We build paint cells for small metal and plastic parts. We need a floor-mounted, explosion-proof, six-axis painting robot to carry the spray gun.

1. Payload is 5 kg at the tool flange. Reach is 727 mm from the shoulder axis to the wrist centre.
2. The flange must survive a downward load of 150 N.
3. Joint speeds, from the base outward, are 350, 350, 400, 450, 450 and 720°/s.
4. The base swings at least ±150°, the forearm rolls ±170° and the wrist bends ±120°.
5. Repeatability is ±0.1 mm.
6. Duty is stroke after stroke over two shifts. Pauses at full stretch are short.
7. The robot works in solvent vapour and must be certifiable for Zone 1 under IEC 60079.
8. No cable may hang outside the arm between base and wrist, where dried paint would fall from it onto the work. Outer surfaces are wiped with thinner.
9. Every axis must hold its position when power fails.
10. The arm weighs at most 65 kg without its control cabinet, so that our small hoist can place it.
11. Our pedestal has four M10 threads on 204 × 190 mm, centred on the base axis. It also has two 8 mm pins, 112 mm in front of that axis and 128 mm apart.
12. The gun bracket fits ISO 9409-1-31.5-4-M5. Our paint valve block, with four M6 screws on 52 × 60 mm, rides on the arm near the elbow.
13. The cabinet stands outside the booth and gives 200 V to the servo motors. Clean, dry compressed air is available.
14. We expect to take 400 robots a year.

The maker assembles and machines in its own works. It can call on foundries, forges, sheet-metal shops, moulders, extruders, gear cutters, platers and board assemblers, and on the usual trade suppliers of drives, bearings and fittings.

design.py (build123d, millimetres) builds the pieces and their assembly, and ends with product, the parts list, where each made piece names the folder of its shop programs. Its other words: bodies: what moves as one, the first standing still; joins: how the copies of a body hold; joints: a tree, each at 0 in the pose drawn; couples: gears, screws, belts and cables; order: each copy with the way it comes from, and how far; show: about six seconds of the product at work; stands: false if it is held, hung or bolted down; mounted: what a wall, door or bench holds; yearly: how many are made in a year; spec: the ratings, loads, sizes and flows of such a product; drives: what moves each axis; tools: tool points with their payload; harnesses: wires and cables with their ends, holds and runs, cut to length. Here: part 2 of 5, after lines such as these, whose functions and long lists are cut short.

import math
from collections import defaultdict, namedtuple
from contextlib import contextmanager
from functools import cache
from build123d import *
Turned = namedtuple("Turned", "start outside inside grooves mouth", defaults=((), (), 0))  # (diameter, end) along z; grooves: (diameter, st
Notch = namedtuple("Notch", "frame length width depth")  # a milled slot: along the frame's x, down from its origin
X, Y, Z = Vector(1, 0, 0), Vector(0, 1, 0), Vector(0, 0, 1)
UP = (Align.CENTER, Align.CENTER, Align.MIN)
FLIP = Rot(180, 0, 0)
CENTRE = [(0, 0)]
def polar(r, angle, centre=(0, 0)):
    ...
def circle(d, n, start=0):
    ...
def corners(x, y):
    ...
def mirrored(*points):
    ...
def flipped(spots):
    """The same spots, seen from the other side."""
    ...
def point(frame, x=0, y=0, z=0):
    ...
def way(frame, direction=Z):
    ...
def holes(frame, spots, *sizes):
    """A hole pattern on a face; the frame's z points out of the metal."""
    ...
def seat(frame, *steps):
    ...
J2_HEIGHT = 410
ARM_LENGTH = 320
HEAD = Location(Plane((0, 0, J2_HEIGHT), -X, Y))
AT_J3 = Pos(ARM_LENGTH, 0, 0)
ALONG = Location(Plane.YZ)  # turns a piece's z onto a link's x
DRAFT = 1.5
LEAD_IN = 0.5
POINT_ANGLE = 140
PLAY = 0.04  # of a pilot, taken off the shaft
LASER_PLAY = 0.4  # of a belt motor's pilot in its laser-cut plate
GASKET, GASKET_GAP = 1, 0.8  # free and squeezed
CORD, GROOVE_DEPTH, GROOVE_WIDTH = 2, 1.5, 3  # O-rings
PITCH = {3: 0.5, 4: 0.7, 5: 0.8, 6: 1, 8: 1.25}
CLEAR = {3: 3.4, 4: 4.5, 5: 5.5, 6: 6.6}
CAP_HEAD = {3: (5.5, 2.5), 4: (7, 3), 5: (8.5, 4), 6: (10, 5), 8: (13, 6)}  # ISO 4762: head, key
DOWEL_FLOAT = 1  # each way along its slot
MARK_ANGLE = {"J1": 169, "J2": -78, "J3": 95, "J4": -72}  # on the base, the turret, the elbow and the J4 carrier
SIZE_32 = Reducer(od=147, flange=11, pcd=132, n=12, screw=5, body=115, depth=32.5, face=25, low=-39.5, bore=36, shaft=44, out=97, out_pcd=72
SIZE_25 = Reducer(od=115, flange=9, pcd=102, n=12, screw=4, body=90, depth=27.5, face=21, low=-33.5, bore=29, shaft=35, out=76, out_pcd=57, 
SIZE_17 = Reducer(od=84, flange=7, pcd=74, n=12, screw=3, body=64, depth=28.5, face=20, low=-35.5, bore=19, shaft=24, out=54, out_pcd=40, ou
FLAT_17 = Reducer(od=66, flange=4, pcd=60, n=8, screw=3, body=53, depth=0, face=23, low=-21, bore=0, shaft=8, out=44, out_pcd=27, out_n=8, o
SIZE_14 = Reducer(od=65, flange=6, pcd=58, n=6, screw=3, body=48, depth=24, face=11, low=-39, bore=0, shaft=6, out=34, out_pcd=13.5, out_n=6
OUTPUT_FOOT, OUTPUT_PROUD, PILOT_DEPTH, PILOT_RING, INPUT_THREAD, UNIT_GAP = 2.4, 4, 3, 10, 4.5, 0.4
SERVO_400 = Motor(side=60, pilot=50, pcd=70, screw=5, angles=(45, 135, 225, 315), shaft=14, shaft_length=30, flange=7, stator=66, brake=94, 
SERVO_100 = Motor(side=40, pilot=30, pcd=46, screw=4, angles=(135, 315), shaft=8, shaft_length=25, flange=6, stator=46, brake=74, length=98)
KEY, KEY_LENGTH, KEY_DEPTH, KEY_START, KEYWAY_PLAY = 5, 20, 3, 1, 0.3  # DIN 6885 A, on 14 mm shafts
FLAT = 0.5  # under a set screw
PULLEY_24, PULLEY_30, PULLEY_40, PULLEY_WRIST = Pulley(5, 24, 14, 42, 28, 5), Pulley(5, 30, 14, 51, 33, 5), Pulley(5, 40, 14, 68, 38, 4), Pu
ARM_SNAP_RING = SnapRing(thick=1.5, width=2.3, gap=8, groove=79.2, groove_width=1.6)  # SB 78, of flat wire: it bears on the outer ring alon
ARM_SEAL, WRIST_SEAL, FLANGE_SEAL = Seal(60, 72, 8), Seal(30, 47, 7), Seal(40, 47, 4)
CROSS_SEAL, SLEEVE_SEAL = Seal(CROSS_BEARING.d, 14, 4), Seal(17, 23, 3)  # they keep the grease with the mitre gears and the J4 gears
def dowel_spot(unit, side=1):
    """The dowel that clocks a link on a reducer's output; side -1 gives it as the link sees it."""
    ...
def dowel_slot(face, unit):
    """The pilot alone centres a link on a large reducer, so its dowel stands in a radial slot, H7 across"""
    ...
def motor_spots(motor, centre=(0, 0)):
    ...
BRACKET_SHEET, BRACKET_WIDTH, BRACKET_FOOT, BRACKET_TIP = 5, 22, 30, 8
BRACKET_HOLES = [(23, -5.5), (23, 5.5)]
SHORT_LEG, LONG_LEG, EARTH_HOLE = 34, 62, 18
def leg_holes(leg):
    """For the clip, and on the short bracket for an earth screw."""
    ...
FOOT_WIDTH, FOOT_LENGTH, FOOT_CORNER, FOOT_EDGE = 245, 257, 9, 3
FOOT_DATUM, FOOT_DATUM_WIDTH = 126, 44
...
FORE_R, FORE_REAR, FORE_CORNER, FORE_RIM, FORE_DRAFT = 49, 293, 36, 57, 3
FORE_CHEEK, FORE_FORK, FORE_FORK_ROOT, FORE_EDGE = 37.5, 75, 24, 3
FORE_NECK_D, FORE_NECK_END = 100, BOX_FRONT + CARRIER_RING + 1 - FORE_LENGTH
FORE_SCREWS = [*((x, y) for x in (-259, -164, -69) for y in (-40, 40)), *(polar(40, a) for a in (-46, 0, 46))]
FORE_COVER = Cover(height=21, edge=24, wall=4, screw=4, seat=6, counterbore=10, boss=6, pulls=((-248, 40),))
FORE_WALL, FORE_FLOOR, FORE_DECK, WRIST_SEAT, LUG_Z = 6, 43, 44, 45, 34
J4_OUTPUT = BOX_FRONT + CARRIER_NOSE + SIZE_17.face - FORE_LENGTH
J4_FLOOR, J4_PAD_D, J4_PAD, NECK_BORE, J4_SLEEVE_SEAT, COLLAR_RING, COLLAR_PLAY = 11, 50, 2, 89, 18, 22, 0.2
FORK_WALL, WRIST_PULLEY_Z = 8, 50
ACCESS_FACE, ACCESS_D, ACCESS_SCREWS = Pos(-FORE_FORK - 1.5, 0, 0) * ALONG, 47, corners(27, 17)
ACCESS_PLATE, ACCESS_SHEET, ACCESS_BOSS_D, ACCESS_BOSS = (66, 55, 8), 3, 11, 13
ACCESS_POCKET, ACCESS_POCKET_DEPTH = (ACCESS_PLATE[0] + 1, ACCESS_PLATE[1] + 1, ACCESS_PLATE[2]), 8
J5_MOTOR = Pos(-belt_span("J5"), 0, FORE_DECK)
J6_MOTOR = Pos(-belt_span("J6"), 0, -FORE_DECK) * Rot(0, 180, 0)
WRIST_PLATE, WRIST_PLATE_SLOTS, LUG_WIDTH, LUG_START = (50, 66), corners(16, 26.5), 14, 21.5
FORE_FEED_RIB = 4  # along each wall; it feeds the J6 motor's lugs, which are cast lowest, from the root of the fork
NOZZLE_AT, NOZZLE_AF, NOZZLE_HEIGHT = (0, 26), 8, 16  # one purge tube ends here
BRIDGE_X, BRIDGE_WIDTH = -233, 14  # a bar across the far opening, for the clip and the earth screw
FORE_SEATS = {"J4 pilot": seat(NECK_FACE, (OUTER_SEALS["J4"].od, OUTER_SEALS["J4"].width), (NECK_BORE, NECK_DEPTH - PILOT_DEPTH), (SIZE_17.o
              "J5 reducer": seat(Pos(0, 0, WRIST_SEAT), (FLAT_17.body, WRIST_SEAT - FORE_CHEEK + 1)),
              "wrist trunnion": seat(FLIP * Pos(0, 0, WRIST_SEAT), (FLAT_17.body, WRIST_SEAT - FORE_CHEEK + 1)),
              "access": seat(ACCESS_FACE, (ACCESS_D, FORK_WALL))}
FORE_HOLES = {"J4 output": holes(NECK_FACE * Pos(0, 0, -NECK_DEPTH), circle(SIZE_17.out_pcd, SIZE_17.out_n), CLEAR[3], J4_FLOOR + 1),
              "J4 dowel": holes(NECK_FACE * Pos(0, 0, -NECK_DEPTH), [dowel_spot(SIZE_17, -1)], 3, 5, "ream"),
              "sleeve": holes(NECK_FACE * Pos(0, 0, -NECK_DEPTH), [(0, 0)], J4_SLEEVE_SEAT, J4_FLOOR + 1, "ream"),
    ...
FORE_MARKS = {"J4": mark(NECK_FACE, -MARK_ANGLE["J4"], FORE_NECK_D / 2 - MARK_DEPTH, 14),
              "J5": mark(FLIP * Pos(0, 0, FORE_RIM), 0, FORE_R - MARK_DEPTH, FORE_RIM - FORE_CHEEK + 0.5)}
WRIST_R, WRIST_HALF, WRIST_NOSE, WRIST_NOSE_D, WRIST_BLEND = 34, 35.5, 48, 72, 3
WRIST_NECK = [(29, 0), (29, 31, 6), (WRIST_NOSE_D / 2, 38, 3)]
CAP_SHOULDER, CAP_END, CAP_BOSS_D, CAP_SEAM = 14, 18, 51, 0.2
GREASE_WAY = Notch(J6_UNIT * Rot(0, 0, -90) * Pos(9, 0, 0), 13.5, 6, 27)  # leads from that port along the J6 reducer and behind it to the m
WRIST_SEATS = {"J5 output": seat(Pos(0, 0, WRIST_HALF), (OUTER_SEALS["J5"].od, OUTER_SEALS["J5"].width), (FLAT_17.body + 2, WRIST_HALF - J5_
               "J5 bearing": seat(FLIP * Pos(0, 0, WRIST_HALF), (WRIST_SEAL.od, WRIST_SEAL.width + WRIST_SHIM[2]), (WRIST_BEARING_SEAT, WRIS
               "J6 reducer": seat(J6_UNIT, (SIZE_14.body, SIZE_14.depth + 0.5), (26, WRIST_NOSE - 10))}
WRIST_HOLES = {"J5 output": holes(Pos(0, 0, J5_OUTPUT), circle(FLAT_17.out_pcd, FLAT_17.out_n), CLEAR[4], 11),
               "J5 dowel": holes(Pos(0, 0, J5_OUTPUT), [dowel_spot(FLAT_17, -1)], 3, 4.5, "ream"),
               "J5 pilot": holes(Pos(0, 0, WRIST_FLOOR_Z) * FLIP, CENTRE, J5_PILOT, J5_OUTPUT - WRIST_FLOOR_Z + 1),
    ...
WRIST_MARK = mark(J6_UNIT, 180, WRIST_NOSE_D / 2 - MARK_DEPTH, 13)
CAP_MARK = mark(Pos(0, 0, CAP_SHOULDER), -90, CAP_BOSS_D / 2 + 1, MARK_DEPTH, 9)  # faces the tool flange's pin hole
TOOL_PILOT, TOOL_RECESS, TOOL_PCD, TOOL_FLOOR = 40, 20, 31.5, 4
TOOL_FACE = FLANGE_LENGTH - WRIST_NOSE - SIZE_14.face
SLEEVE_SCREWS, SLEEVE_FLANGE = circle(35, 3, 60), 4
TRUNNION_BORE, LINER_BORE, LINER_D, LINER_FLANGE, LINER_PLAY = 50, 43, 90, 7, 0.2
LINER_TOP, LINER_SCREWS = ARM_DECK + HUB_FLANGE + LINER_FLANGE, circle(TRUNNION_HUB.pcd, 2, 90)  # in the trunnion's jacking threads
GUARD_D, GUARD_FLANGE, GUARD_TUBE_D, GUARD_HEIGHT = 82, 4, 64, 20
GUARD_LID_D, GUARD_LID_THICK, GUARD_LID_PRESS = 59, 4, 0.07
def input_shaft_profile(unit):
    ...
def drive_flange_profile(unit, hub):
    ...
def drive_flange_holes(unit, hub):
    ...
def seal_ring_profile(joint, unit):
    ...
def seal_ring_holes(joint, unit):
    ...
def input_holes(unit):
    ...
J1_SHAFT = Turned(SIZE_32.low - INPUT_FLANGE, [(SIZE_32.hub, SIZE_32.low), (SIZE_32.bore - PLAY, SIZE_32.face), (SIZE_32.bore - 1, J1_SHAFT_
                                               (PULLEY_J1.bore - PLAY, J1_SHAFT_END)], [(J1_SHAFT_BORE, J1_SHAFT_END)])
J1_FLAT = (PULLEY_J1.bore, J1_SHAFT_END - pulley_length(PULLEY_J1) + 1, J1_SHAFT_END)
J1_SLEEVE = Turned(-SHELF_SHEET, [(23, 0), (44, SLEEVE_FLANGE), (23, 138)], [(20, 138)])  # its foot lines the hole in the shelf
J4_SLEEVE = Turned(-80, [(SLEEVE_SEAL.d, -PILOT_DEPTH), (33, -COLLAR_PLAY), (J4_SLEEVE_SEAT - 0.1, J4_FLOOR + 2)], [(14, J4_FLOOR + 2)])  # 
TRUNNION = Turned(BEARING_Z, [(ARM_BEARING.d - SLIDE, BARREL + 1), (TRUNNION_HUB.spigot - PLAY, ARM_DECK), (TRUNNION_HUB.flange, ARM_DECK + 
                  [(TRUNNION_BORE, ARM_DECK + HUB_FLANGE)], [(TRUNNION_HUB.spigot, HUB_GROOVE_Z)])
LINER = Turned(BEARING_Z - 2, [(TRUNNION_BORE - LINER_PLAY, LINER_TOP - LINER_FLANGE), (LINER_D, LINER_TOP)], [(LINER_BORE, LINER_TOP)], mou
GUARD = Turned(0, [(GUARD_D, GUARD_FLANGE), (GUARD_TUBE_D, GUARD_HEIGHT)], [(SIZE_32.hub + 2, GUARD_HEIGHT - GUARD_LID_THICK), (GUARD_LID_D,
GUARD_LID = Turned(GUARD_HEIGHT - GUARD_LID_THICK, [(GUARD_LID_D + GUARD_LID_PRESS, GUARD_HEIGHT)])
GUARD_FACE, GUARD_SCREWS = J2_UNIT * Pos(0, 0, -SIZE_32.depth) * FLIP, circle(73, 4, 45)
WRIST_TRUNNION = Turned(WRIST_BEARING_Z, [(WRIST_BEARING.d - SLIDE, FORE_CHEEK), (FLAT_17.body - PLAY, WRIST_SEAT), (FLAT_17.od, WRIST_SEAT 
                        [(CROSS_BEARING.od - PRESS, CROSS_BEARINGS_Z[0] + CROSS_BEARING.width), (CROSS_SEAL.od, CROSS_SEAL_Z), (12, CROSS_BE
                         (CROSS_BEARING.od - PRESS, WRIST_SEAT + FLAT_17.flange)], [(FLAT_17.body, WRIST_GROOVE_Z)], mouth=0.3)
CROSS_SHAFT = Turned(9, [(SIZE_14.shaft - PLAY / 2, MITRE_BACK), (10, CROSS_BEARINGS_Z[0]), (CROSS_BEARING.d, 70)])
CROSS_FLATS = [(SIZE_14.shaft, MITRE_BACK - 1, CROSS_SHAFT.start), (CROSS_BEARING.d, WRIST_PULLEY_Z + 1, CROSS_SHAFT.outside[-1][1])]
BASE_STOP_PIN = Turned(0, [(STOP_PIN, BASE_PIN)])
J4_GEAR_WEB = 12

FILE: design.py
J4_GEAR = Turned(0, [(J4_MODULE * (J4_GEAR_TEETH + 2), 9), (36, J4_GEAR_WEB + PILOT_DEPTH)], [(SIZE_17.bore, J4_GEAR_WEB), (SIZE_17.hub, J4_GEAR_WEB + PILOT_DEPTH)])
J4_PINION = Turned(0, [(16, 7), (J4_MODULE * (J4_PINION_TEETH + 2), 17)], [(SERVO_100.shaft, 17)])
WRIST_CAP = Turned(CAP_SEAM, [(WRIST_NOSE_D, CAP_SHOULDER - 4), (WRIST_NOSE_D - 6, CAP_SHOULDER), (CAP_BOSS_D, CAP_END)],
                   [(SIZE_14.od, SIZE_14.flange), (SIZE_14.body + 1, SIZE_14.flange + 2), (TOOL_PILOT + 2, CAP_END - FLANGE_SEAL.width), (FLANGE_SEAL.od, CAP_END)])
TOOL_FLANGE = Turned(-PILOT_DEPTH, [(TOOL_PILOT - PLAY / 2, TOOL_FACE)], [(SIZE_14.out, 0), (0, TOOL_FLOOR), (TOOL_RECESS, TOOL_FACE)])
TOOL_HOLES = {"tool screws": holes(Pos(0, 0, TOOL_FACE), circle(TOOL_PCD, 4, 45), 5, 8, "tap"),
              "tool pin": holes(Pos(0, 0, TOOL_FACE), [(0, -TOOL_PCD / 2)], 5, 6, "ream"),
              "J6 output": holes(Pos(0, 0, TOOL_FLOOR), circle(SIZE_14.out_pcd, SIZE_14.out_n), CLEAR[3], TOOL_FLOOR + 1),
              "J6 dowel": holes(FLIP, [dowel_spot(SIZE_14, -1)], 3, 4.5, "ream")}
TRUNNION_HOLES = {"flange screws": holes(Pos(0, 0, ARM_DECK + HUB_FLANGE), circle(TRUNNION_HUB.pcd, TRUNNION_HUB.n), CLEAR[5], HUB_FLANGE + 1),
                  "jacking threads": holes(Pos(0, 0, ARM_DECK + HUB_FLANGE), LINER_SCREWS, 5, HUB_FLANGE + 2, "tap")}
LINER_HOLES = {"screw heads": holes(Pos(0, 0, LINER_TOP), circle(TRUNNION_HUB.pcd, TRUNNION_HUB.n), CAP_HEAD[5][0] + 0.5, LINER_FLANGE + 1),
               "liner screws": holes(Pos(0, 0, LINER_TOP), LINER_SCREWS, CLEAR[5], LINER_FLANGE + 1)}
GUARD_HOLES = holes(FLIP, GUARD_SCREWS, CLEAR[4], GUARD_FLANGE + 1)
GUARD_THREADS = holes(Pos(0, 0, -SIZE_32.depth) * FLIP, GUARD_SCREWS, 4, 7.5, "tap")  # in the back of the reducer
GUARD_LID_THREAD = holes(Pos(0, 0, GUARD_HEIGHT), CENTRE, 6, GUARD_LID_THICK + 2, "tap")  # vents the guard; a screw in it jacks the lid out
WRIST_TRUNNION_HOLES = {"flange screws": holes(Pos(0, 0, WRIST_SEAT + FLAT_17.flange), circle(FLAT_17.pcd, FLAT_17.n), CLEAR[3], FLAT_17.flange + 1),
                        "jacking threads": holes(Pos(0, 0, WRIST_SEAT + FLAT_17.flange), circle(FLAT_17.pcd, 2, 180 / FLAT_17.n), 3, FLAT_17.flange + 1, "tap")}
CAP_HOLES = holes(Pos(0, 0, CAP_SHOULDER), circle(SIZE_14.pcd, SIZE_14.n), CLEAR[3], CAP_SHOULDER - SIZE_14.flange + 1)
GEAR_HOLES = holes(FLIP, circle(SIZE_17.in_pcd, 6), CLEAR[3], J4_GEAR_WEB + 1)
PINION_HOLE = holes(Pos(8, 0, PINION_SCREW_Z) * ALONG, [(0, 0)], 4, 6, "tap")
ENTRY_HOLES = {"screws": holes(Pos(0, 0, ENTRY_PLATE), REAR_SCREWS, CLEAR[6], ENTRY_PLATE + 1),
               "glands": holes(Pos(0, 0, ENTRY_PLATE), GLANDS, GLAND_THREAD[0], ENTRY_PLATE + 4, "tap", GLAND_THREAD[1]),
               "supply": holes(Pos(0, 0, ENTRY_PLATE), [SUPPLY_AT], SUPPLY_THREAD[0], ENTRY_PLATE + 4, "tap", SUPPLY_THREAD[1]),
               "exhaust and relief": holes(Pos(0, 0, ENTRY_PLATE), [EXHAUST_AT, RELIEF_AT], EXHAUST_THREAD[0], ENTRY_PLATE + 4, "tap", EXHAUST_THREAD[1]),
               "standoffs": holes(FLIP, flipped(STANDOFFS), 4, STANDOFF_STUD + 1.5, "tap")}
SHELF_HOLES = [holes(Pos(0, 0, SHELF_SHEET), [*SLEEVE_SCREWS, *((BATTERY_AT[0] + x, y) for x, y in BATTERY_EARS), *(tuple(point(BASE_BRACKET, *h))[:2] for h in BRACKET_HOLES)], 4, SHELF_SHEET + 2, "tap"),
               holes(Pos(0, 0, SHELF_SHEET), SHELF_EARTHS, 5, SHELF_SHEET + 2, "tap")]
PORT_HOLES = holes(Pos(0, 0, PORT_PLATE), PORT_JACKS, 5, PORT_PLATE + 2, "tap")
SLEEVE_HOLES = holes(Pos(0, 0, J1_SLEEVE.start) * FLIP, flipped(SLEEVE_SCREWS), CLEAR[4], SHELF_SHEET + SLEEVE_FLANGE + 1)
J1_PLATE_HOLES = holes(Pos(0, 0, MOTOR_PLATE), motor_spots(SERVO_400, J1_MOTOR_AT), 5, MOTOR_PLATE + 2, "tap")
ARM_PLATE_HOLES = holes(Pos(0, 0, ARM_PLATE_THICK), [*motor_spots(SERVO_400), BAY_NOZZLE_AT], 5, ARM_PLATE_THICK + 2, "tap")
NOZZLE_HOLE = holes(Pos(0, 0, SMALL_PLATE), [NOZZLE_AT], 5, SMALL_PLATE + 2, "tap")
WRIST_PLATE_HOLES = holes(Pos(0, 0, SMALL_PLATE), motor_spots(SERVO_100), 4, SMALL_PLATE + 2, "tap")
J4_PLATE_HOLES = {"motor screws": holes(Pos(0, 0, SMALL_PLATE), motor_spots(SERVO_100, J4_MOTOR_AT), 4, SMALL_PLATE + 2, "tap"),
                  "post and earth": holes(Pos(0, 0, SMALL_PLATE), [CLIP_POST_AT, J4_EARTH], 5, SMALL_PLATE + 2, "tap"),
                  "dowel": holes(Pos(0, 0, SMALL_PLATE), J4_DOWELS[:1], 3, SMALL_PLATE + 1, "ream")}
# The second dowel stands in a slot, H7 across, that points at the first
J4_DOWEL_LINE = Location(Plane((*J4_DOWELS[1], SMALL_PLATE), Vector(J4_DOWELS[0]) - Vector(J4_DOWELS[1]), Z))
J4_PLATE_SLOT = Notch(J4_DOWEL_LINE * Pos(-DOWEL_FLOAT, 0, 0), length=2 * DOWEL_FLOAT, width=J4_PLATE_HOLES["dowel"].d, depth=SMALL_PLATE + 0.5)
J4_PLATE_SEAT = seat(Pos(0, 0, SMALL_PLATE), (SLEEVE_SEAL.od, SLEEVE_SEAL.width))


# ---- Features that the pieces share
def slope(length, angle=DRAFT):
    return length * math.tan(math.radians(angle))


def outline(points):
    """A polygon through (x, y) or (x, y, corner radius)."""
    area = sum(a[0] * b[1] - b[0] * a[1] for a, b in zip(points, [*points[1:], points[0]]))
    with BuildSketch(mode=Mode.PRIVATE) as sketch:
        Polygon(*[p[:2] for p in points][:: 1 if area > 0 else -1], align=None)
        for x, y, radius in (p for p in points if len(p) > 2):
            fillet(sketch.vertices().sort_by_distance((x, y, 0))[0], radius)
    return sketch.sketch


def spun(points):
    with BuildPart(mode=Mode.PRIVATE) as solid:
        revolve(Plane.XZ * outline(points), Axis.Z)
    return solid.part


def spin(points, *frames, mode=Mode.ADD):
    """Revolves a section of (radius, z) about the z of each frame."""
    solid = spun(points)
    add([frame * solid for frame in frames] or solid, mode=mode)


def ring(inner, outer, start, end, mode=Mode.ADD):
    spin([(inner / 2, start), (outer / 2, start), (outer / 2, end), (inner / 2, end)], mode=mode)


def post(frame, d, start, end, edge=0, mode=Mode.ADD):
    """A round boss along the frame's z, with its start rounded."""
    spin([(0, start), (d / 2, start, edge) if edge else (d / 2, start), (d / 2, end), (0, end)], frame, mode=mode)


def face_off(*frames, stock=0):
    for frame in frames:
        split(bisect_by=Plane(frame).offset(stock), keep=Keep.BOTTOM)


def tap_drill(pattern):
    return round(pattern.d - (pattern.pitch or PITCH[pattern.d]), 1)


def tap_drill_depth(pattern):
    return pattern.depth + 2 * (pattern.pitch or PITCH[pattern.d])


def ream_drill(pattern):
    return round(pattern.d - (0.2 if pattern.d < 13 else 0.5), 1)


def drill(*patterns):
    cutters = []
    for pattern in patterns:
        r, depth = pattern.d / 2, pattern.depth
        section = [(0, 0), (r, 0), (r, -depth)]
        if pattern.kind in ("tap", "ream"):
            r, deeper = (tap_drill(pattern) / 2, tap_drill_depth(pattern)) if pattern.kind == "tap" else (ream_drill(pattern) / 2, depth + 1)
            section += [(r, -depth), (r, -deeper)]
        tip = 0 if pattern.kind == "flat" else r / math.tan(math.radians(POINT_ANGLE / 2))
        cutter = spun([*section, (0, section[-1][1] - tip)])
        cutters += [Plane(spot, z_dir=pattern.out) * cutter for spot in pattern.spots]
    add(cutters, mode=Mode.SUBTRACT)


def bore(*seats):
    cutters = []
    for at, out, steps in seats:
        section, above = [(0, 0)], 0
        for d, depth in steps:
            section += [(d / 2 + LEAD_IN, -above), (d / 2, -above - LEAD_IN), (d / 2, -depth)]
            above = depth
        cutters.append(Plane(at, z_dir=out) * spun([*section, (0, -above)]))
    add(cutters, mode=Mode.SUBTRACT)


def notch(*notches):
    for frame, length, width, depth in notches:
        with BuildSketch(Plane(frame), mode=Mode.PRIVATE) as sketch:
            SlotCenterPoint((length / 2, 0), (length, 0), width)
        extrude(sketch.sketch, depth, -way(frame), mode=Mode.SUBTRACT)


def stepped(profile, side):
    """The (radius, z) line of a turned face, outside (1) or inside (-1), with a lead-in on each edge that stands out."""
    start = profile.start
    steps, edge = (profile.outside, LEAD_IN) if side > 0 else (profile.inside, profile.mouth or LEAD_IN)
    line, sizes = [], [-side * math.inf, *(d for d, _ in steps), -side * math.inf]
    for (d, end), before, after in zip(steps, sizes, sizes[2:]):
        rises = (side * (d - other) / 2 if d else 0 for other in (before, after))
        first, last = (rise if rise < 1.5 * edge else edge for rise in rises)
        line += [(d / 2 - side * first, start), (d / 2, start + first)] if first > 0 else [(d / 2, start)]
        line += [(d / 2, end - last), (d / 2 - side * last, end)] if last > 0 else [(d / 2, end)]
        start = end
    return [p for p, previous in zip(line, [(-1, 0), *line]) if math.dist(p, previous) > 1e-6]


def turn(profile):
    end = profile.outside[-1][1]
    spin([(0, profile.start), *stepped(profile, 1), (0, end)])
    hollow = [(0, profile.start)]
    for r, z in [*stepped(profile, -1), (0, end)]:
        hollow.append((r, z))
        if r == 0:
            if len(hollow) > 2:
                spin(hollow, mode=Mode.SUBTRACT)
            hollow = [(0, z)]
    for d, z in profile.grooves:
        ring(d - 2 * GROOVE_DEPTH, d + 1, z, z + GROOVE_WIDTH, Mode.SUBTRACT)


def flatten(d, start, end):
    with Locations((d / 2 - FLAT, 0, min(start, end))):
        Box(d, d, abs(end - start), align=(Align.MIN, Align.CENTER, Align.MIN), mode=Mode.SUBTRACT)


def key_frame(pulley_z):
    """The floor of the keyway under a pulley whose hub starts at this height."""
    return Location(Plane((PULLEY_30.bore / 2 - KEY_DEPTH, 0, pulley_z + KEY_START + KEY_LENGTH / 2), Z, X))


def keyway(pulley_z):
    with BuildSketch(Plane(key_frame(pulley_z))) as sketch:
        SlotOverall(KEY_LENGTH, KEY)
    extrude(sketch.sketch, KEY, mode=Mode.SUBTRACT)


def opening(shape, screws, boss):
    """The room inside a rim: its outline less a boss at each screw."""
    with BuildSketch(mode=Mode.PRIVATE) as sketch:
        add(shape)
        with Locations(*screws):
            Circle(boss, mode=Mode.SUBTRACT)
        roots = [v for v in sketch.vertices() if any(abs(math.dist((v.X, v.Y), s) - boss) < 0.01 for s in screws)]
        fillet(roots, boss / 2)
    return sketch.sketch


def stop_groove(joint):
    start, end = PADS[joint]
    with BuildSketch(mode=Mode.PRIVATE) as groove:
        with BuildLine(mode=Mode.PRIVATE) as path:
            CenterArc((0, 0), STOPS[joint].r, start, end - start)
        SlotArc(path.wire(), STOPS[joint].groove)
    return groove.sketch


def snap_ring_groove(frame):
    post(frame * FLIP, ARM_SNAP_RING.groove, BEARING_Z - ARM_SNAP_RING.groove_width, BEARING_Z, mode=Mode.SUBTRACT)


def barrel_ends(frame, ring_z, ring_r):
    """Leaves metal in a barrel's room for the reducer seat and the support bearing."""
    post(frame, 2 * ring_r, ring_z, 2 * BARREL, 4, Mode.SUBTRACT)
    spin([(0, BARREL_HUB_Z), (BARREL_HUB_R, BARREL_HUB_Z, 3), (BARREL_HUB_R + 4, BARREL_WALL_Z, 3), (ring_r, BARREL_WALL_Z, 2), (ring_r, 2 * BARREL), (0, 2 * BARREL)], frame * FLIP, mode=Mode.SUBTRACT)


# ---- Base
def port_outline(inset):
    with BuildSketch(mode=Mode.PRIVATE) as sketch:
        RectangleRounded(PORT_WIDTH - 2 * inset, PORT_HEIGHT - 2 * inset, max(PORT_CORNER - inset, 8))
    return sketch.sketch


def rear_outline(inset):
    with BuildSketch(mode=Mode.PRIVATE) as sketch:
        RectangleRounded(REAR_WIDTH - 2 * inset, REAR_HEIGHT - 2 * inset, max(PORT_CORNER - inset, 8))
    return sketch.sketch


def base_skin(stock=0):
    with BuildPart() as foot:
        extrude(Plane.XZ * outline([(x, y - FOOT_THICK) for x, y in corners(FOOT_LENGTH / 2, 2 * FOOT_THICK)]), FOOT_WIDTH / 2, both=True, taper=DRAFT)
        fillet([e for e in foot.edges() if abs(e.tangent_at().Z) > 0.9 and abs(e.center().Y) > 1], FOOT_CORNER)
        fillet([e for e in foot.edges() if e.center().Z > 0 and abs(e.center().Y) > 1], FOOT_EDGE)
    with BuildPart() as skin:
        spin([(0, -FOOT_THICK), (DRUM_R, -FOOT_THICK), (DRUM_R, DRUM_TOP, 5), (DECK_R, DECK - 2), (DECK_R - 1, DECK + FOOT_THICK), (0, DECK + FOOT_THICK)], Rot(0, 0, 180))
        extrude(Plane((0, 0, PORT_Z), X, -Y) * port_outline(-slope(FAR_PORT)), REAR_PORT, both=True, taper=DRAFT)
        fillet(skin.edges(Select.NEW), BASE_BLEND)
        roof = mirrored((-REAR_WIDTH / 2, REAR_HEIGHT / 2, PORT_CORNER), (0, REAR_HEIGHT / 2 + slope(REAR_WIDTH / 2)), (REAR_WIDTH / 2, REAR_HEIGHT / 2, PORT_CORNER))
        extrude(Plane(REAR_FACE).offset(PORT_FLANGE) * outline(roof), -DRUM_R)
        fillet(skin.edges(Select.NEW), BASE_BLEND)
        add(foot.part)
        cove = spun([(0, BOLT_SEAT_Z), (DRUM_R + FOOT_BLEND + 1, BOLT_SEAT_Z), (DRUM_R + 1, FOOT_THICK, FOOT_BLEND), (DRUM_R - 1, FOOT_THICK + 2 * FOOT_BLEND), (0, FOOT_THICK + 2 * FOOT_BLEND)])
        add(Rot(0, 0, 180) * cove & extrude(outline(corners(FOOT_LENGTH, FOOT_WIDTH / 2 - FOOT_EDGE)), PORT_Z, mode=Mode.PRIVATE))
        spin([(0, PORT_Z), (PORT_PAD_D / 2, PORT_Z), (PORT_PAD_D / 2, PORT_PAD_TOP, 1.5), (0, PORT_PAD_TOP)], *map(Pos, PORT_PADS))
        post(Pos(*EARTH_LUG), EARTH_LUG_D, EARTH_LUG_TOP + stock, 0)
        face_off(FLIP, Pos(0, 0, DECK), NEAR_FACE, FAR_FACE, REAR_FACE, stock=stock)
    return skin.part

def base_room(stock=0):
    inner = DRUM_R - BASE_WALL
    with BuildPart() as room:
        spin([(0, -FOOT_THICK), (FLOOR_OPENING / 2, -FOOT_THICK), (FLOOR_OPENING / 2, FLOOR_RING, 3), (inner, FLOOR_RING, 4), (inner, DECK_UNDER, 10),
              (J1_PAD_D / 2 + 8, DECK_UNDER, 5), (J1_PAD_D / 2, J1_SCREW_FACE), (J1_PAD_D / 2 - 1, J1_SCREW_FACE - stock), (0, J1_SCREW_FACE - stock)], Rot(0, 0, 180))
        for frame, shape, reach in ((NEAR_FACE, port_outline, NEAR_PORT), (FAR_FACE, port_outline, FAR_PORT), (REAR_FACE, rear_outline, REAR_PORT)):
            with BuildPart(mode=Mode.PRIVATE) as tunnel:
                extrude(Plane(frame).offset(-PORT_FLANGE - 1) * shape(BASE_WALL - 1), PORT_FLANGE - reach)
                fillet(tunnel.faces().sort_by(Axis(frame))[-1].edges(), 4)
                extrude(Plane(frame).offset(PORT_FLANGE) * shape(PORT_RIM), -3 * PORT_FLANGE)
            add(tunnel.part)
        for spots, d, z in ((MOTOR_POSTS, POST_D, MOTOR_POSTS_Z - stock), ([*SHELF_POSTS, EARTH_POST], POST_D, SHELF_Z - stock), ([(J1_STOP_R, 0)], STOP_BOSS_D, DECK - BASE_PIN_DEPTH - 7)):
            spin([(0, z), (d / 2, z), (d / 2, DECK_UNDER - 4, 5), (d / 2 + 5, DECK_UNDER + 1), (0, DECK_UNDER + 1)], *map(Pos, spots), mode=Mode.SUBTRACT)
        for spot in PORT_SCREWS[-2:]:
            post(NEAR_FACE * Pos(spot), PORT_BOSS_D, -PORT_BOSS, 0, 2, Mode.SUBTRACT)
    return room.part


def make_base():
    with BuildPart() as base:
        add(base_skin())
        add(base_room(), mode=Mode.SUBTRACT)
        extrude(outline(mirrored((-FOOT_LENGTH, FOOT_DATUM_WIDTH / 2), (-FOOT_DATUM, FOOT_DATUM_WIDTH / 2, 7))), FOOT_THICK + 1, mode=Mode.SUBTRACT)
        bore(*BASE_SEATS.values())
        ring(*TRACK_GROOVE, DECK - TRACK_SHEET, DECK, Mode.SUBTRACT)
        drill(*BASE_HOLES.values())
        notch(J1_DOWEL_SLOT, BASE_MARK)
    return base.part


# ---- Turret
def neck_section(row, inset):
    z, front, rear, flat, half, corner = row
    flat, half = flat - inset * flat / rear, half - inset
    with BuildSketch(Plane.XY.offset(z), mode=Mode.PRIVATE) as sketch:
        with BuildLine():
            ThreePointArc((flat, -half), (rear - inset, 0), (flat, half))
            Line((flat, half), (-flat, half))
            ThreePointArc((-flat, half), (inset - front, 0), (-flat, -half))
            Line((-flat, -half), (flat, -half))
        make_face()
        fillet(sketch.vertices(), corner)
    return sketch.sketch


def turret_column(inset):
    """The neck, flowing up into the round head."""
    top = neck_section(NECK[-1], inset)
    with BuildPart() as column:
        loft([neck_section(row, inset) for row in NECK])
        revolve(top.face().split(Plane.YZ), Axis(HEAD), -180)
    return column.part


def hatch_outline(inset):
    with BuildSketch(mode=Mode.PRIVATE) as sketch:
        RectangleRounded(HATCH_WIDTH - 2 * inset, HATCH_HEIGHT - 2 * inset, HATCH_CORNER - inset / 2)
    return sketch.sketch


def turret_skin(stock=0):
    with BuildPart() as skin:
        spin([(0, SKIRT_Z - stock), (SKIRT[0][0], SKIRT_Z - stock), *SKIRT, (0, SKIRT[-1][1])])
        add(turret_column(0))
        fillet(skin.edges(Select.NEW), NECK_BLEND)
        with Locations(HATCH_FACE * Pos(0, 0, stock)):
            Box(HEAD_FACE_D, HATCH_NOTCH, HEAD_RING_R, align=UP, mode=Mode.SUBTRACT)
    return skin.part


def turret_room(stock=0):
    underside, ceiling = J1_UNIT.position.Z - stock, J1_UNIT.position.Z + J1_SEAT_PROUD
    with BuildPart() as room:
        spin([(0, DECK - 10), (SKIRT_BORE / 2, DECK - 10), (SKIRT_BORE / 2, ceiling, 2), (J1_SEAT_D / 2, ceiling), (J1_SEAT_D / 2, underside),
              (SIZE_32.body / 2 - 2.5, underside), (SIZE_32.body / 2 - 2.5, TURRET_FLOOR),
              (SKIRT[0][0] - TURRET_WALL, TURRET_FLOOR, 3), (SKIRT[1][0] - TURRET_WALL, SKIRT[1][1] - 4), (0, SKIRT[1][1] - 4)])
        add(turret_column(TURRET_WALL))
        barrel_ends(HEAD, HEAD_RING_Z, HEAD_RING_R)
        spin([(0, HAUNCH[0][1]), *HAUNCH, (0, HAUNCH[1][1])], HEAD, HEAD * FLIP, mode=Mode.SUBTRACT)
        extrude(Pos(0, 0, STOP_LUG_Z) * outline(mirrored((-SKIRT[0][0], STOP_LUG / 2), (-STOP_LUG_R, STOP_LUG / 2, 2))), ceiling + 1 - STOP_LUG_Z, Z, mode=Mode.SUBTRACT)
        with Locations(HATCH_FACE * Pos(0, 0, -HATCH_FLANGE)):
            Box(HEAD_FACE_D, HATCH_NOTCH + 2 * TURRET_WALL, HEAD_RING_R, align=UP, mode=Mode.SUBTRACT)
        extrude(Plane(HATCH_FACE).offset(HATCH_FLANGE) * opening(hatch_outline(HATCH_RIM), HATCH_SCREWS, TURRET_COVER.boss), -2 * HATCH_FLANGE)
        with Locations(TURRET_BRACKET * Pos(LEDGE_START, 0, BRACKET_SHEET)):
            Box(HEAD_RING_R, BRACKET_WIDTH, LEDGE_THICK, align=(Align.MIN, Align.CENTER, Align.MIN), mode=Mode.SUBTRACT)
    return room.part


def neck_panel():
    x = NECK_FLAT_WIDTH / 2
    return outline([(-x, J2_HEIGHT), (-x, NECK_FLAT_Z, NECK_FLAT_CORNER), (x, NECK_FLAT_Z, NECK_FLAT_CORNER), (x, J2_HEIGHT)])


def make_turret():
    with BuildPart() as turret:
        add(turret_skin())
        add(turret_room(), mode=Mode.SUBTRACT)
        for side in (HEAD, HEAD * FLIP):
            post(side, HEAD_FACE_D, BARREL, 2 * BARREL, mode=Mode.SUBTRACT)
        for side in (1, -1):
            extrude(Plane.XZ.offset(side * NECK_FLAT) * neck_panel(), BARREL, -side * Y, mode=Mode.SUBTRACT)
        bore(*TURRET_SEATS.values())
        snap_ring_groove(HEAD)
        extrude(HEAD * Pos(0, 0, -BARREL) * stop_groove("J2"), STOP_DEPTH, way(HEAD), mode=Mode.SUBTRACT)
        drill(*TURRET_HOLES.values())
        notch(*TURRET_MARKS.values())
    return turret.part


# ---- Lower arm
def kidney(inset):
    def touch(centre, radius, x):
        return polar(radius, math.degrees(math.atan2(-centre[1], x - centre[0])), centre)

    back, belly = BACK_R - inset, BELLY_R + inset
    with BuildSketch(mode=Mode.PRIVATE) as sketch:
        with BuildLine():
            RadiusArc(touch(BELLY, belly, 0), touch(BELLY, belly, ARM_LENGTH), belly)
            ThreePointArc(touch(BELLY, belly, ARM_LENGTH), (ARM_LENGTH + ELBOW_R - inset, 0), touch(BACK, back, ARM_LENGTH))
            RadiusArc(touch(BACK, back, ARM_LENGTH), touch(BACK, back, 0), -back)
            ThreePointArc(touch(BACK, back, 0), (inset - SHOULDER_R, 0), touch(BELLY, belly, 0))
        make_face()
    return sketch.sketch


def arm_skin(stock=0):
    with BuildPart() as gaps:
        for gap in (SHOULDER_GAP, ELBOW_GAP):
            extrude(outline(gap), CHEEK, both=True)
        fillet(gaps.edges().filter_by(Plane.XY), FORK_ROOT)
    with BuildPart() as skin:
        extrude(kidney(-slope(ARM_RIM)), ARM_RIM + stock, both=True, taper=DRAFT)
        add(gaps.part, mode=Mode.SUBTRACT)
        fillet(skin.edges(Select.NEW), CHEEK_EDGE)
        for centre, r in ((Location(), SHOULDER_R - CHEEK_EDGE), (AT_J3, ELBOW_R - CHEEK_EDGE)):
            spin([(0, CHEEK_HUB), (r - 5, CHEEK_HUB, 3), (r, CHEEK + 1), (0, CHEEK + 1)], centre, centre * FLIP)
        for root, tip in GUSSETS:
            with BuildPart() as gusset:
                loft([Pos(0, 0, -CHEEK) * outline(root), Pos(0, 0, -GUSSET_END) * outline(tip)])
                fillet(gusset.faces().sort_by(Axis.Z)[-1].edges(), GUSSET_EDGE)
    return skin.part


def arm_room(stock=0):
    with BuildPart() as room:
        extrude(outline(ARM_TUNNEL), TRAY_FLOOR - ARM_WALL, both=True)
        fillet(room.edges().filter_by(Plane.XY), 3)
        tray = opening(kidney(ARM_WALL), ARM_SCREWS, ARM_COVER.boss)
        for side in (Z, -Z):
            with BuildPart(mode=Mode.PRIVATE) as pan:
                extrude(Pos(side * TRAY_FLOOR) * tray, ARM_RIM + 10 - TRAY_FLOOR, side)
                fillet(pan.faces().sort_by(Axis((0, 0, 0), side))[0].edges(), 3)
            add(pan.part)
        for centre, r, side, spans in ARM_FEED_RIBS:
            rib = Plane.XZ * Pos(r - side, 1 - TRAY_FLOOR) * outline([(0, 0), (side * (ARM_FEED_RIB + 2), 0), (0, -ARM_FEED_RIB - 2)])
            for start, end in spans:
                revolve(Pos(centre) * Rot(0, 0, start) * rib, Axis(centre, Z), end - start, mode=Mode.SUBTRACT)
        foot = TRAY_FLOOR - ARM_DECK - 1
        with BuildSketch(Plane.XY.offset(ARM_DECK + stock)) as lands:
            with Locations(*PLATE_LANDS):
                SlotCenterToCenter(*PLATE_LAND)
        extrude(lands.sketch, foot - stock, mode=Mode.SUBTRACT)
        for spot in (J2_MOTOR_AT, J3_MOTOR_AT):
            extrude(Pos(*spot, CHEEK_HUB) * outline(MOTOR_WINDOW), ARM_RIM - CHEEK_HUB)
        for window in PLUG_WINDOWS:
            extrude(outline(window), -ARM_RIM)
        for joint, frame in ARM_STOPS.items():
            post(frame, STOPS[joint].pin + 2 * STOP_BOSS_WALL, 0, STOP_BOSS_Z - TRAY_FLOOR + 1, 3, Mode.SUBTRACT)
        pads = [(frame, hub.flange) for frame, hub in ARM_HUBS.values()] + [(frame, PLATE_PAD_D) for frame in ARM_CLIPS + ARM_EARTHS]
        add([frame * Pos(0, 0, stock) * extrude(disc(d), TRAY_FLOOR - 1 - abs(frame.position.Z) - stock, mode=Mode.PRIVATE) for frame, d in pads], mode=Mode.SUBTRACT)
    return room.part


def make_lower_arm():
    with BuildPart() as arm:
        add(arm_skin())
        add(arm_room(), mode=Mode.SUBTRACT)
        for centre in (Location(), AT_J3):
            post(centre * FLIP, TRUNNION_HUB.flange + 1, ARM_DECK, ARM_RIM, mode=Mode.SUBTRACT)
        bore(*ARM_SEATS.values())
        drill(*ARM_HOLES.values())
        notch(*ARM_MARKS)
    return arm.part


# ---- Elbow
def lid_outline(inset):
    with BuildSketch(mode=Mode.PRIVATE) as sketch:
        RectangleRounded(LID_LENGTH - 2 * inset, 2 * (BOX_HALF - inset), BOX_EDGE + 1 - inset / 2)
    return sketch.sketch


def elbow_box(inset, front, rear):
    """The box over the barrel, between its front face and its slanted rear face."""
    half, edge = BOX_HALF - inset, BOX_EDGE - inset
    top, bottom = BOX_TOP - inset, BOX_BOTTOM + inset
    section = [(bottom, -half, edge), (top, -half, edge), (top + slope(half), 0), (top, half, edge), (bottom, half, edge), (bottom - slope(half), 0)]
    with BuildPart() as box:
        extrude(Plane.YZ.offset(BOX_FRONT + front) * outline(section), -3 * BOX_REAR)
        face_off(LID_FACE, stock=rear)
        face_off(LID_FACE * Rot(0, -90, 0), stock=LID_LENGTH / 2 - inset)
    return box.part


def elbow_skin(stock=0):
    with BuildPart() as skin:
        spin([(0, -BARREL - stock), (BARREL_R - slope(BARREL + stock), -BARREL - stock), (BARREL_R, 0), (BARREL_R - slope(BARREL + stock), BARREL + stock), (0, BARREL + stock)], Rot(0, 0, -90))
        add(elbow_box(0, stock, stock))
        fillet(skin.edges(Select.NEW), ELBOW_BLEND)
        extrude(Rot(0, 0, MARK_ANGLE["J3"]) * Pos(MARK_PAD_R, 0, -BOX_HALF) * FLIP * rounded(*MARK_PAD), MARK_PAD_HEIGHT, taper=30)
        spin([(0, stock), (VALVE_BOSS_D / 2 - stock / 4, stock), (VALVE_BOSS_D / 2 + 2, -8), (0, -8)], *(VALVE_FACE * Pos(spot) for spot in VALVE_BOSSES))
    return skin.part


def elbow_room():
    with BuildPart() as room:
        add(elbow_box(ELBOW_WALL, -FRONT_WALL, -FRONT_WALL + 1))
        Cylinder(BARREL_R - ELBOW_WALL - 1, 2 * BARREL)
        extrude(Plane(LID_FACE).offset(FRONT_WALL) * opening(lid_outline(LID_RIM), LID_SCREWS, ELBOW_COVER.boss), -2 * FRONT_WALL)
        post(J4_FACE * Pos(J4_MOTOR_AT), SERVO_100.side + 5, J4_MOTOR_Z, J4_MOTOR_Z - SERVO_100.length)
        barrel_ends(Location(), ELBOW_RING_Z, ELBOW_RING_R)
    return room.part


def make_elbow_housing():
    with BuildPart() as elbow:
        add(elbow_skin())
        add(elbow_room(), mode=Mode.SUBTRACT)
        bore(*ELBOW_SEATS.values())
        snap_ring_groove(Location())
        extrude(Pos(0, 0, -BARREL) * stop_groove("J3"), STOP_DEPTH, Z, mode=Mode.SUBTRACT)
        drill(*ELBOW_HOLES.values())
        notch(ELBOW_MARK)
    return elbow.part


def carrier_skin(stock=0):
    ring, nose, spigot = CARRIER_RING_D / 2, CARRIER_NOSE_D / 2 + stock, (CARRIER_SPIGOT_D - PLAY) / 2 + stock
    draft = slope(CARRIER_NOSE - CARRIER_RING) if stock else 0
    with BuildPart() as skin:
        spin([(0, -CARRIER_SPIGOT - stock), (spigot - LEAD_IN, -CARRIER_SPIGOT - stock), (spigot, LEAD_IN - CARRIER_SPIGOT + stock), (spigot, -stock), (ring, -stock),
              (ring - slope(CARRIER_RING + 2 * stock), CARRIER_RING + stock - 1), (ring - 1.5, CARRIER_RING + stock), (nose + draft, CARRIER_RING + stock),
              (nose, CARRIER_NOSE + stock), (0, CARRIER_NOSE + stock)])
        with BuildSketch(Plane.XY.offset(-stock)):
            for x, y in CARRIER_SCREWS[:2]:
                SlotCenterPoint((0, 0), (x, y), 2 * CARRIER_LUG)
            fillet([v for v in vertices() if math.hypot(v.X, v.Y) < nose], CARRIER_LUG)
        extrude(amount=CARRIER_FLANGE + 1.5 + stock, taper=DRAFT)
    return skin.part


def nose_relief():
    """The (radius, z) line from the end of the nose to the wear sleeve's seat."""
    r = SIZE_17.od / 2
    return [(r - LEAD_IN, CARRIER_NOSE), (r, CARRIER_NOSE - LEAD_IN), (r, NOSE_STEP + 2), (CARRIER_NOSE_D / 2, NOSE_STEP)]


def make_j4_carrier():
    with BuildPart() as carrier:
        add(carrier_skin())
        spin([*nose_relief(), (CARRIER_RING_D / 2, CARRIER_NOSE + 1)], mode=Mode.SUBTRACT)
        ring(CARRIER_SPIGOT_D - 2 * GROOVE_DEPTH, CARRIER_SPIGOT_D + 1, CARRIER_GROOVE_Z, CARRIER_GROOVE_Z + GROOVE_WIDTH, Mode.SUBTRACT)
        bore(*CARRIER_SEATS.values())
        drill(*CARRIER_HOLES.values())
        notch(CARRIER_MARK)
    return carrier.part


# ---- Forearm and wrist
def fore_outline(inset):
    r, rear, corner = FORE_R - inset, inset - FORE_REAR, FORE_CORNER - inset
    with BuildSketch(mode=Mode.PRIVATE) as sketch:
        with BuildLine():
            FilletPolyline((0, r), (rear, r), (rear, -r), (0, -r), radius=corner)
            ThreePointArc((0, -r), (r, 0), (0, r))
        make_face()
    return sketch.sketch


def fore_gap(grown=0):
    """The gap of the wrist fork, as a section across y."""
    return Plane.XZ * outline(mirrored((-FORE_FORK - grown, FORE_CHEEK + grown, FORE_FORK_ROOT + grown), (2 * FORE_R, FORE_CHEEK + grown)))


def fore_skin(stock=0):
    with BuildPart() as skin:
        extrude(fore_outline(-slope(FORE_RIM, FORE_DRAFT)), FORE_RIM + stock, taper=FORE_DRAFT)
        extrude(fore_gap(), 2 * FORE_R, both=True, mode=Mode.SUBTRACT)
        fillet(skin.edges(Select.NEW).filter_by_position(Axis.Z, 1, FORE_RIM), FORE_EDGE)
        mirror(about=Plane.XY)
        post(ALONG * Rot(0, 0, 90), FORE_NECK_D, FORE_NECK_END - stock, J4_OUTPUT + J4_FLOOR)
    return skin.part


def fore_room(stock=0):
    floor = J4_OUTPUT + J4_FLOOR
    with BuildPart() as room:
        extrude(outline(mirrored((floor - J4_PAD, FORE_R - FORE_WALL + 1, 4), (-FORE_FORK - FORK_WALL, FORE_R - FORE_WALL + 1, 4))), FORE_FLOOR + 0.5, both=True)
        tray = opening(fore_outline(FORE_WALL), FORE_SCREWS, FORE_COVER.boss)
        for side in (Z, -Z):
            extrude(Pos(side * FORE_FLOOR) * tray, FORE_RIM + 10 - FORE_FLOOR, side)
        post(ALONG, FORE_NECK_D + 1, floor - J4_PAD - 1, FORE_NECK_END, 2, Mode.SUBTRACT)
        post(ALONG, J4_PAD_D, floor + stock, J4_OUTPUT, mode=Mode.SUBTRACT)
        for side in (Location(), FLIP):
            post(side, FLAT_17.od, WRIST_SEAT + stock, LUG_Z, mode=Mode.SUBTRACT)
        for spot in ACCESS_SCREWS:
            post(ACCESS_FACE * Pos(spot), ACCESS_BOSS_D, -ACCESS_BOSS, 0, 2, Mode.SUBTRACT)
        lug = outline([(-LUG_WIDTH / 2, FORE_R), (-LUG_WIDTH / 2, LUG_START, 3), (LUG_WIDTH / 2, LUG_START, 3), (LUG_WIDTH / 2, FORE_R)])
        lugs = [(motor * Rot(0, 0, half) * Pos(x, 0, 0), lug) for motor in (J5_MOTOR, J6_MOTOR) for half in (0, 180) for x, _ in WRIST_PLATE_SLOTS[:2]]
        for frame, shape in [*lugs, (Pos(BRIDGE_X, 0, FORE_DECK), outline(corners(BRIDGE_WIDTH / 2, FORE_R)))]:
            extrude(frame * Pos(0, 0, stock) * shape, LUG_Z - FORE_DECK - stock, mode=Mode.SUBTRACT)
        rear_lug = point(J6_MOTOR, *WRIST_PLATE_SLOTS[0]).X
        with Locations(*mirrored((rear_lug, FORE_R - FORE_WALL, -FORE_FLOOR))):
            Box(-FORE_FORK - rear_lug, 2 * FORE_FEED_RIB, FORE_FLOOR - LUG_Z, align=(Align.MIN, Align.CENTER, Align.MIN), mode=Mode.SUBTRACT)
    return room.part


def make_forearm():
    with BuildPart() as forearm:
        add(fore_skin())
        add(fore_room(), mode=Mode.SUBTRACT)
        extrude(ACCESS_FACE * rounded(*ACCESS_POCKET), ACCESS_POCKET_DEPTH, mode=Mode.SUBTRACT)
        bore(*FORE_SEATS.values())
        drill(*FORE_HOLES.values())
        notch(*FORE_MARKS.values())
    return forearm.part


def wrist_skin(stock=0):
    half = WRIST_HALF + stock
    with BuildPart() as skin:
        spin([(0, -half), (WRIST_R - slope(half), -half), (WRIST_R, 0), (WRIST_R - slope(half), half), (0, half)], Rot(0, 0, 180))
        spin([(0, 0), *WRIST_NECK, (WRIST_NOSE_D / 2, WRIST_NOSE + stock), (0, WRIST_NOSE + stock)], ALONG)
        fillet(skin.edges(Select.NEW), WRIST_BLEND)
    return skin.part

def make_wrist_housing():
    with BuildPart() as wrist:
        add(wrist_skin())
        bore(*WRIST_SEATS.values())
        drill(*WRIST_HOLES.values())
        notch(GREASE_WAY, WRIST_MARK)
    return wrist.part


# ---- Covers: the sealing face lies on z = 0
def crown(shape, inset, edge, start, top):
    """A pillow over an outline, its edge a quarter ellipse."""
    angles = [math.radians(a) for a in (0, 18, 36, 54, 70, 84)]
    rise = (top - start) / math.sin(angles[-1])
    loft([Pos(0, 0, start + rise * math.sin(a)) * shape(inset + edge * (1 - math.cos(a)) + slope(rise * math.sin(a), 2 * DRAFT)) for a in angles])


def cover_room(shape, screws, cover):
    with BuildPart() as room:
        crown(shape, COVER_STEP + cover.wall + 1, cover.edge - cover.wall, -COVER_BEAD, cover.height - cover.wall)
        r = cover.counterbore / 2 + 3
        spin([(0, -2 * COVER_BEAD), (r - slope(2 * COVER_BEAD, 2 * DRAFT), -2 * COVER_BEAD), (r + slope(cover.height, 2 * DRAFT), cover.height), (0, cover.height)], *map(Pos, [*screws, *cover.pulls]), mode=Mode.SUBTRACT)
    return room.part


def cover_skin(shape, cover, stock=0):
    with BuildPart() as skin:
        extrude(Pos(0, 0, -stock) * shape(-slope(stock)), COVER_BEAD + stock, taper=DRAFT)
        fillet(skin.faces().sort_by(Axis.Z)[-1].edges(), 1)
        crown(shape, COVER_STEP, cover.edge, COVER_BEAD - 1, cover.height)
    return skin.part


def cover_holes(screws, cover):
    table = {"counterbores": holes(Pos(0, 0, cover.height), screws, cover.counterbore, cover.height - cover.seat, "flat"),
             "screw holes": holes(Pos(0, 0, cover.seat), screws, CLEAR[cover.screw], cover.seat + 0.5),
             "handle seat": holes(Pos(0, 0, cover.height), cover.pulls, PULL_SEAT_D, cover.height - PULL_SEAT, "flat"),
             "handle thread": holes(Pos(0, 0, PULL_SEAT), cover.pulls, 4, 6, "tap")}
    return {name: pattern for name, pattern in table.items() if pattern.spots}


@cache
def make_far_arm_cover():
    with BuildPart() as cover:
        add(cover_skin(kidney, ARM_COVER))
        add(cover_room(kidney, ARM_SCREWS, ARM_COVER), mode=Mode.SUBTRACT)
        drill(*cover_holes(ARM_SCREWS, ARM_COVER).values())
    return cover.part


def make_near_arm_cover():
    with BuildPart() as cover:
        mirror(make_far_arm_cover(), Plane.XZ)
    return cover.part


def make_forearm_cover():
    with BuildPart() as cover:
        add(cover_skin(fore_outline, FORE_COVER))
        add(cover_room(fore_outline, FORE_SCREWS, FORE_COVER), mode=Mode.SUBTRACT)
        drill(*cover_holes(FORE_SCREWS, FORE_COVER).values())
    return cover.part


def make_turret_cover():
    with BuildPart() as cover:
        add(cover_skin(hatch_outline, TURRET_COVER))
        add(cover_room(hatch_outline, HATCH_SCREWS, TURRET_COVER), mode=Mode.SUBTRACT)
        drill(*cover_holes(HATCH_SCREWS, TURRET_COVER).values())
    return cover.part


def make_elbow_cover():
    with BuildPart() as cover:
        add(cover_skin(lid_outline, ELBOW_COVER))
        add(cover_room(lid_outline, LID_SCREWS, ELBOW_COVER), mode=Mode.SUBTRACT)
        drill(*cover_holes(LID_SCREWS, ELBOW_COVER).values())
    return cover.part


# ---- Turned pieces
def drive_flange(unit, hub):
    with BuildPart() as flange:
        turn(drive_flange_profile(unit, hub))
        drill(*drive_flange_holes(unit, hub).values())
        notch(dowel_slot(DRIVE_FACE, unit))
    return flange.part


def make_j2_drive_flange():
    return drive_flange(SIZE_32, J2_HUB)


def make_j3_drive_flange():
    return drive_flange(SIZE_25, J3_HUB)


def seal_ring(joint, unit):
    with BuildPart() as piece:
        turn(seal_ring_profile(joint, unit))
        drill(*seal_ring_holes(joint, unit).values())
    return piece.part


def make_j2_seal_ring():
    return seal_ring("J2", SIZE_32)


def make_j3_seal_ring():
    return seal_ring("J3", SIZE_25)


def make_base_stop_pin():
    with BuildPart() as pin:
        turn(BASE_STOP_PIN)
    return pin.part


def input_shaft(unit):
    with BuildPart() as shaft:
        turn(input_shaft_profile(unit))
        keyway(ARM_PULLEY_Z - OUTPUT_Z + unit.face)
        drill(input_holes(unit))
    return shaft.part


def make_j2_input_shaft():
    return input_shaft(SIZE_32)


def make_j3_input_shaft():
    return input_shaft(SIZE_25)


def make_j1_input_shaft():
    with BuildPart() as shaft:
        turn(J1_SHAFT)
        flatten(*J1_FLAT)
        drill(input_holes(SIZE_32))
    return shaft.part


def make_j1_cable_sleeve():
    with BuildPart() as sleeve:
        turn(J1_SLEEVE)
        drill(SLEEVE_HOLES)
    return sleeve.part


def make_j4_cable_sleeve():
    with BuildPart() as sleeve:
        turn(J4_SLEEVE)
    return sleeve.part


def make_arm_trunnion():
    with BuildPart() as trunnion:
        turn(TRUNNION)
        drill(*TRUNNION_HOLES.values())
    return trunnion.part


def make_trunnion_liner():
    with BuildPart() as liner:
        turn(LINER)
        drill(*LINER_HOLES.values())
    return liner.part


def make_j2_guard():
    with BuildPart() as guard:
        turn(GUARD)
        drill(GUARD_HOLES)
    return guard.part


def make_j2_guard_lid():
    with BuildPart() as lid:
        turn(GUARD_LID)
        drill(GUARD_LID_THREAD)
    return lid.part


def make_wrist_trunnion():
    with BuildPart() as trunnion:
        turn(WRIST_TRUNNION)
        drill(*WRIST_TRUNNION_HOLES.values())
    return trunnion.part


def make_cross_shaft():
    with BuildPart() as shaft:
        turn(CROSS_SHAFT)
        for flat in CROSS_FLATS:
            flatten(*flat)
    return shaft.part


def make_wrist_cap():
    with BuildPart() as cap:
        turn(WRIST_CAP)
        drill(CAP_HOLES)
        notch(CAP_MARK)
    return cap.part


def make_tool_flange():
    with BuildPart() as flange:
        turn(TOOL_FLANGE)
        drill(*TOOL_HOLES.values())
    return flange.part


def tooth_gap(module, teeth, backlash):
    """The gap between two involute teeth of 20 degrees, lying on +x."""
    def involute(angle):
        return math.tan(angle) - angle

    def flank(r, side):
        half = (math.pi * module / 2 + backlash) / (2 * pitch) - involute(pressure) + involute(math.acos(min(base / r, 1)))
        return polar(r, side * math.degrees(half))

    pitch, pressure = module * teeth / 2, math.radians(20)
    base, root, tip = pitch * math.cos(pressure), pitch - 1.25 * module, pitch + 1.2 * module
    with BuildSketch(mode=Mode.PRIVATE) as gap:
        with BuildLine():
            for side in (1, -1):
                ThreePointArc(*(flank(r, side) for r in (root, pitch, tip)))
            for r in (root, tip):
                Line(flank(r, 1), flank(r, -1))
        make_face()
    return gap.sketch


def spur_gear(profile, teeth, pattern):
    with BuildSketch() as gaps:
        with PolarLocations(0, teeth, 180 / teeth):
            add(tooth_gap(J4_MODULE, teeth, J4_BACKLASH))
    with BuildPart() as gear:
        turn(profile)
        extrude(gaps.sketch, profile.outside[-1][1], Z, mode=Mode.SUBTRACT)
        drill(pattern)
    return gear.part


def make_j4_gear():
    return spur_gear(J4_GEAR, J4_GEAR_TEETH, GEAR_HOLES)


def make_j4_pinion():
    return spur_gear(J4_PINION, J4_PINION_TEETH, PINION_HOLE)


# ---- Plates, brackets and gaskets
def plate(shape, thickness, *bores, slots=None, drilled=()):
    """A flat piece. bores: (diameter, spots); slots: (width, spots), along x."""
    with BuildPart() as piece:
        with BuildSketch():
            add(shape)
            for d, spots in bores:
                with Locations(*spots):
                    Circle(d / 2, mode=Mode.SUBTRACT)
            if slots:
                with Locations(*slots[1]):
                    SlotCenterToCenter(SLOT, slots[0], mode=Mode.SUBTRACT)
        extrude(amount=thickness)
        if drilled:
            drill(*drilled)
    return piece.part


def disc(d):
    with BuildSketch(mode=Mode.PRIVATE) as sketch:
        Circle(d / 2)
    return sketch.sketch


def rounded(width, height, corner):
    return outline([(x, y, corner) for x, y in corners(width / 2, height / 2)])


def make_port_plate():
    return plate(port_outline(0), PORT_PLATE, (CLEAR[6], PORT_SCREWS), drilled=[PORT_HOLES])


def make_entry_plate():
    return plate(rear_outline(0), ENTRY_PLATE, drilled=ENTRY_HOLES.values())


def make_floor_plate():
    return plate(disc(FLOOR_PLATE_D), FLOOR_PLATE, (CLEAR[5], FLOOR_SCREWS))


def make_rating_plate():
    return plate(rounded(*RATING_PLATE[:2], 2), RATING_PLATE[2])


def make_access_plate():
    return plate(rounded(*ACCESS_PLATE), ACCESS_SHEET, (CLEAR[4], ACCESS_SCREWS))


def make_j1_seal_track():
    return plate(disc(TRACK_D), TRACK_SHEET, (TRACK_BORE, CENTRE))


def make_j1_motor_plate():
    return plate(outline(J1_PLATE), MOTOR_PLATE, (SERVO_400.pilot + LASER_PLAY, [J1_MOTOR_AT]), slots=(CLEAR[5], MOTOR_POSTS), drilled=[J1_PLATE_HOLES])


def make_arm_motor_plate():
    return plate(outline(ARM_PLATE), ARM_PLATE_THICK, (SERVO_400.pilot + LASER_PLAY, CENTRE), slots=(ARM_PLATE_SLOT, ARM_PLATE_SLOTS), drilled=[ARM_PLATE_HOLES])


def make_wrist_motor_plate():
    return plate(rounded(*WRIST_PLATE, 4), SMALL_PLATE, (SERVO_100.pilot + LASER_PLAY, CENTRE), slots=(CLEAR[4], WRIST_PLATE_SLOTS), drilled=[WRIST_PLATE_HOLES, NOZZLE_HOLE])


def j4_plate_blank(stock=0):
    return plate(disc(CARRIER_SPIGOT_D - 0.5), SMALL_PLATE, (SERVO_100.pilot - 2 * stock, [J4_MOTOR_AT]), (J4_PLATE_HOLE, CENTRE), (CLEAR[4], J4_PLATE_SCREWS), drilled=J4_PLATE_HOLES.values())


def make_j4_motor_plate():
    with BuildPart() as piece:
        add(j4_plate_blank())
        bore(J4_PLATE_SEAT)
        notch(J4_PLATE_SLOT)
    return piece.part


def make_cable_shelf():
    return plate(outline(SHELF), SHELF_SHEET, (CLEAR[5], SHELF_POSTS), (SHELF_HOLE, CENTRE), drilled=SHELF_HOLES)


def bracket(leg):
    t, top = BRACKET_SHEET, leg + BRACKET_TIP
    with BuildPart() as piece:
        extrude(Plane.XZ * outline([(0, 0, 2 * t), (BRACKET_FOOT, 0), (BRACKET_FOOT, t), (t, t, t), (t, top), (0, top)]), BRACKET_WIDTH / 2, both=True)
        drill(holes(FLIP, BRACKET_HOLES, CLEAR[4], t), leg_holes(leg))
    return piece.part


def make_short_bracket():
    return bracket(SHORT_LEG)


def make_long_bracket():
    return bracket(LONG_LEG)


def gasket(outer, inner, screws, size):
    with BuildSketch() as band:
        add(outer)
        add(inner, mode=Mode.SUBTRACT)
    return plate(band.sketch, GASKET, (CLEAR[size], screws))


def cover_gasket(shape, wall, screws, cover):
    return gasket(shape(0.3), opening(shape(wall), screws, cover.boss), screws, cover.screw)


def make_port_gasket():
    return gasket(port_outline(0.3), port_outline(PORT_RIM), PORT_SCREWS, 6)


def make_entry_gasket():
    return gasket(rear_outline(0.3), rear_outline(PORT_RIM), REAR_SCREWS, 6)


def make_floor_gasket():
    return gasket(disc(FLOOR_PLATE_D), disc(FLOOR_OPENING), FLOOR_SCREWS, 5)


def make_arm_gasket():
    return cover_gasket(kidney, ARM_WALL, ARM_SCREWS, ARM_COVER)


def make_elbow_gasket():
    return cover_gasket(lid_outline, LID_RIM, LID_SCREWS, ELBOW_COVER)


def make_forearm_gasket():
    return cover_gasket(fore_outline, FORE_WALL, FORE_SCREWS, FORE_COVER)


def make_turret_gasket():
    return cover_gasket(hatch_outline, HATCH_RIM, HATCH_SCREWS, TURRET_COVER)


def make_access_gasket():
    return gasket(rounded(*ACCESS_PLATE), disc(ACCESS_D), ACCESS_SCREWS, 4)


def stop_pad(joint):
    stop = STOPS[joint]
    with BuildPart() as pad:
        with BuildSketch():
            Circle(stop.groove / 2)
            split(bisect_by=Plane.YZ)
            with Locations((-PAD_OFFSET[joint], 0)):
                Circle(stop.pin / 2, mode=Mode.SUBTRACT)
        extrude(amount=STOP_PAD)
    return pad.part


def make_j2_stop_pad():
    return stop_pad("J2")


def make_j3_stop_pad():
    return stop_pad("J3")


def make_stop_sleeve():
    return plate(disc(STOP_SLEEVE_D), BASE_PIN - BASE_PIN_DEPTH, (STOP_SLEEVE_BORE, CENTRE))


def make_power_board():
    return plate(rounded(*BOARD[:2], BOARD_CORNER), BOARD[2], (BOARD_HOLE, BOARD_HOLES))


def make_encoder_board():
    return plate(rounded(*BOARD[:2], BOARD_CORNER), BOARD[2], (BOARD_HOLE, BOARD_HOLES))


# ---- Bought: fasteners and seals
def hexagon(flats, start, end, mode=Mode.ADD):
    extrude(Pos(0, 0, start) * outline(circle(flats / math.cos(math.pi / 6), 6)), end - start, Z, mode=mode)


def shank(d, length):
    return [(0, -length), (0.4 * d, -length), (d / 2, 0.1 * d - length), (d / 2, 0)]
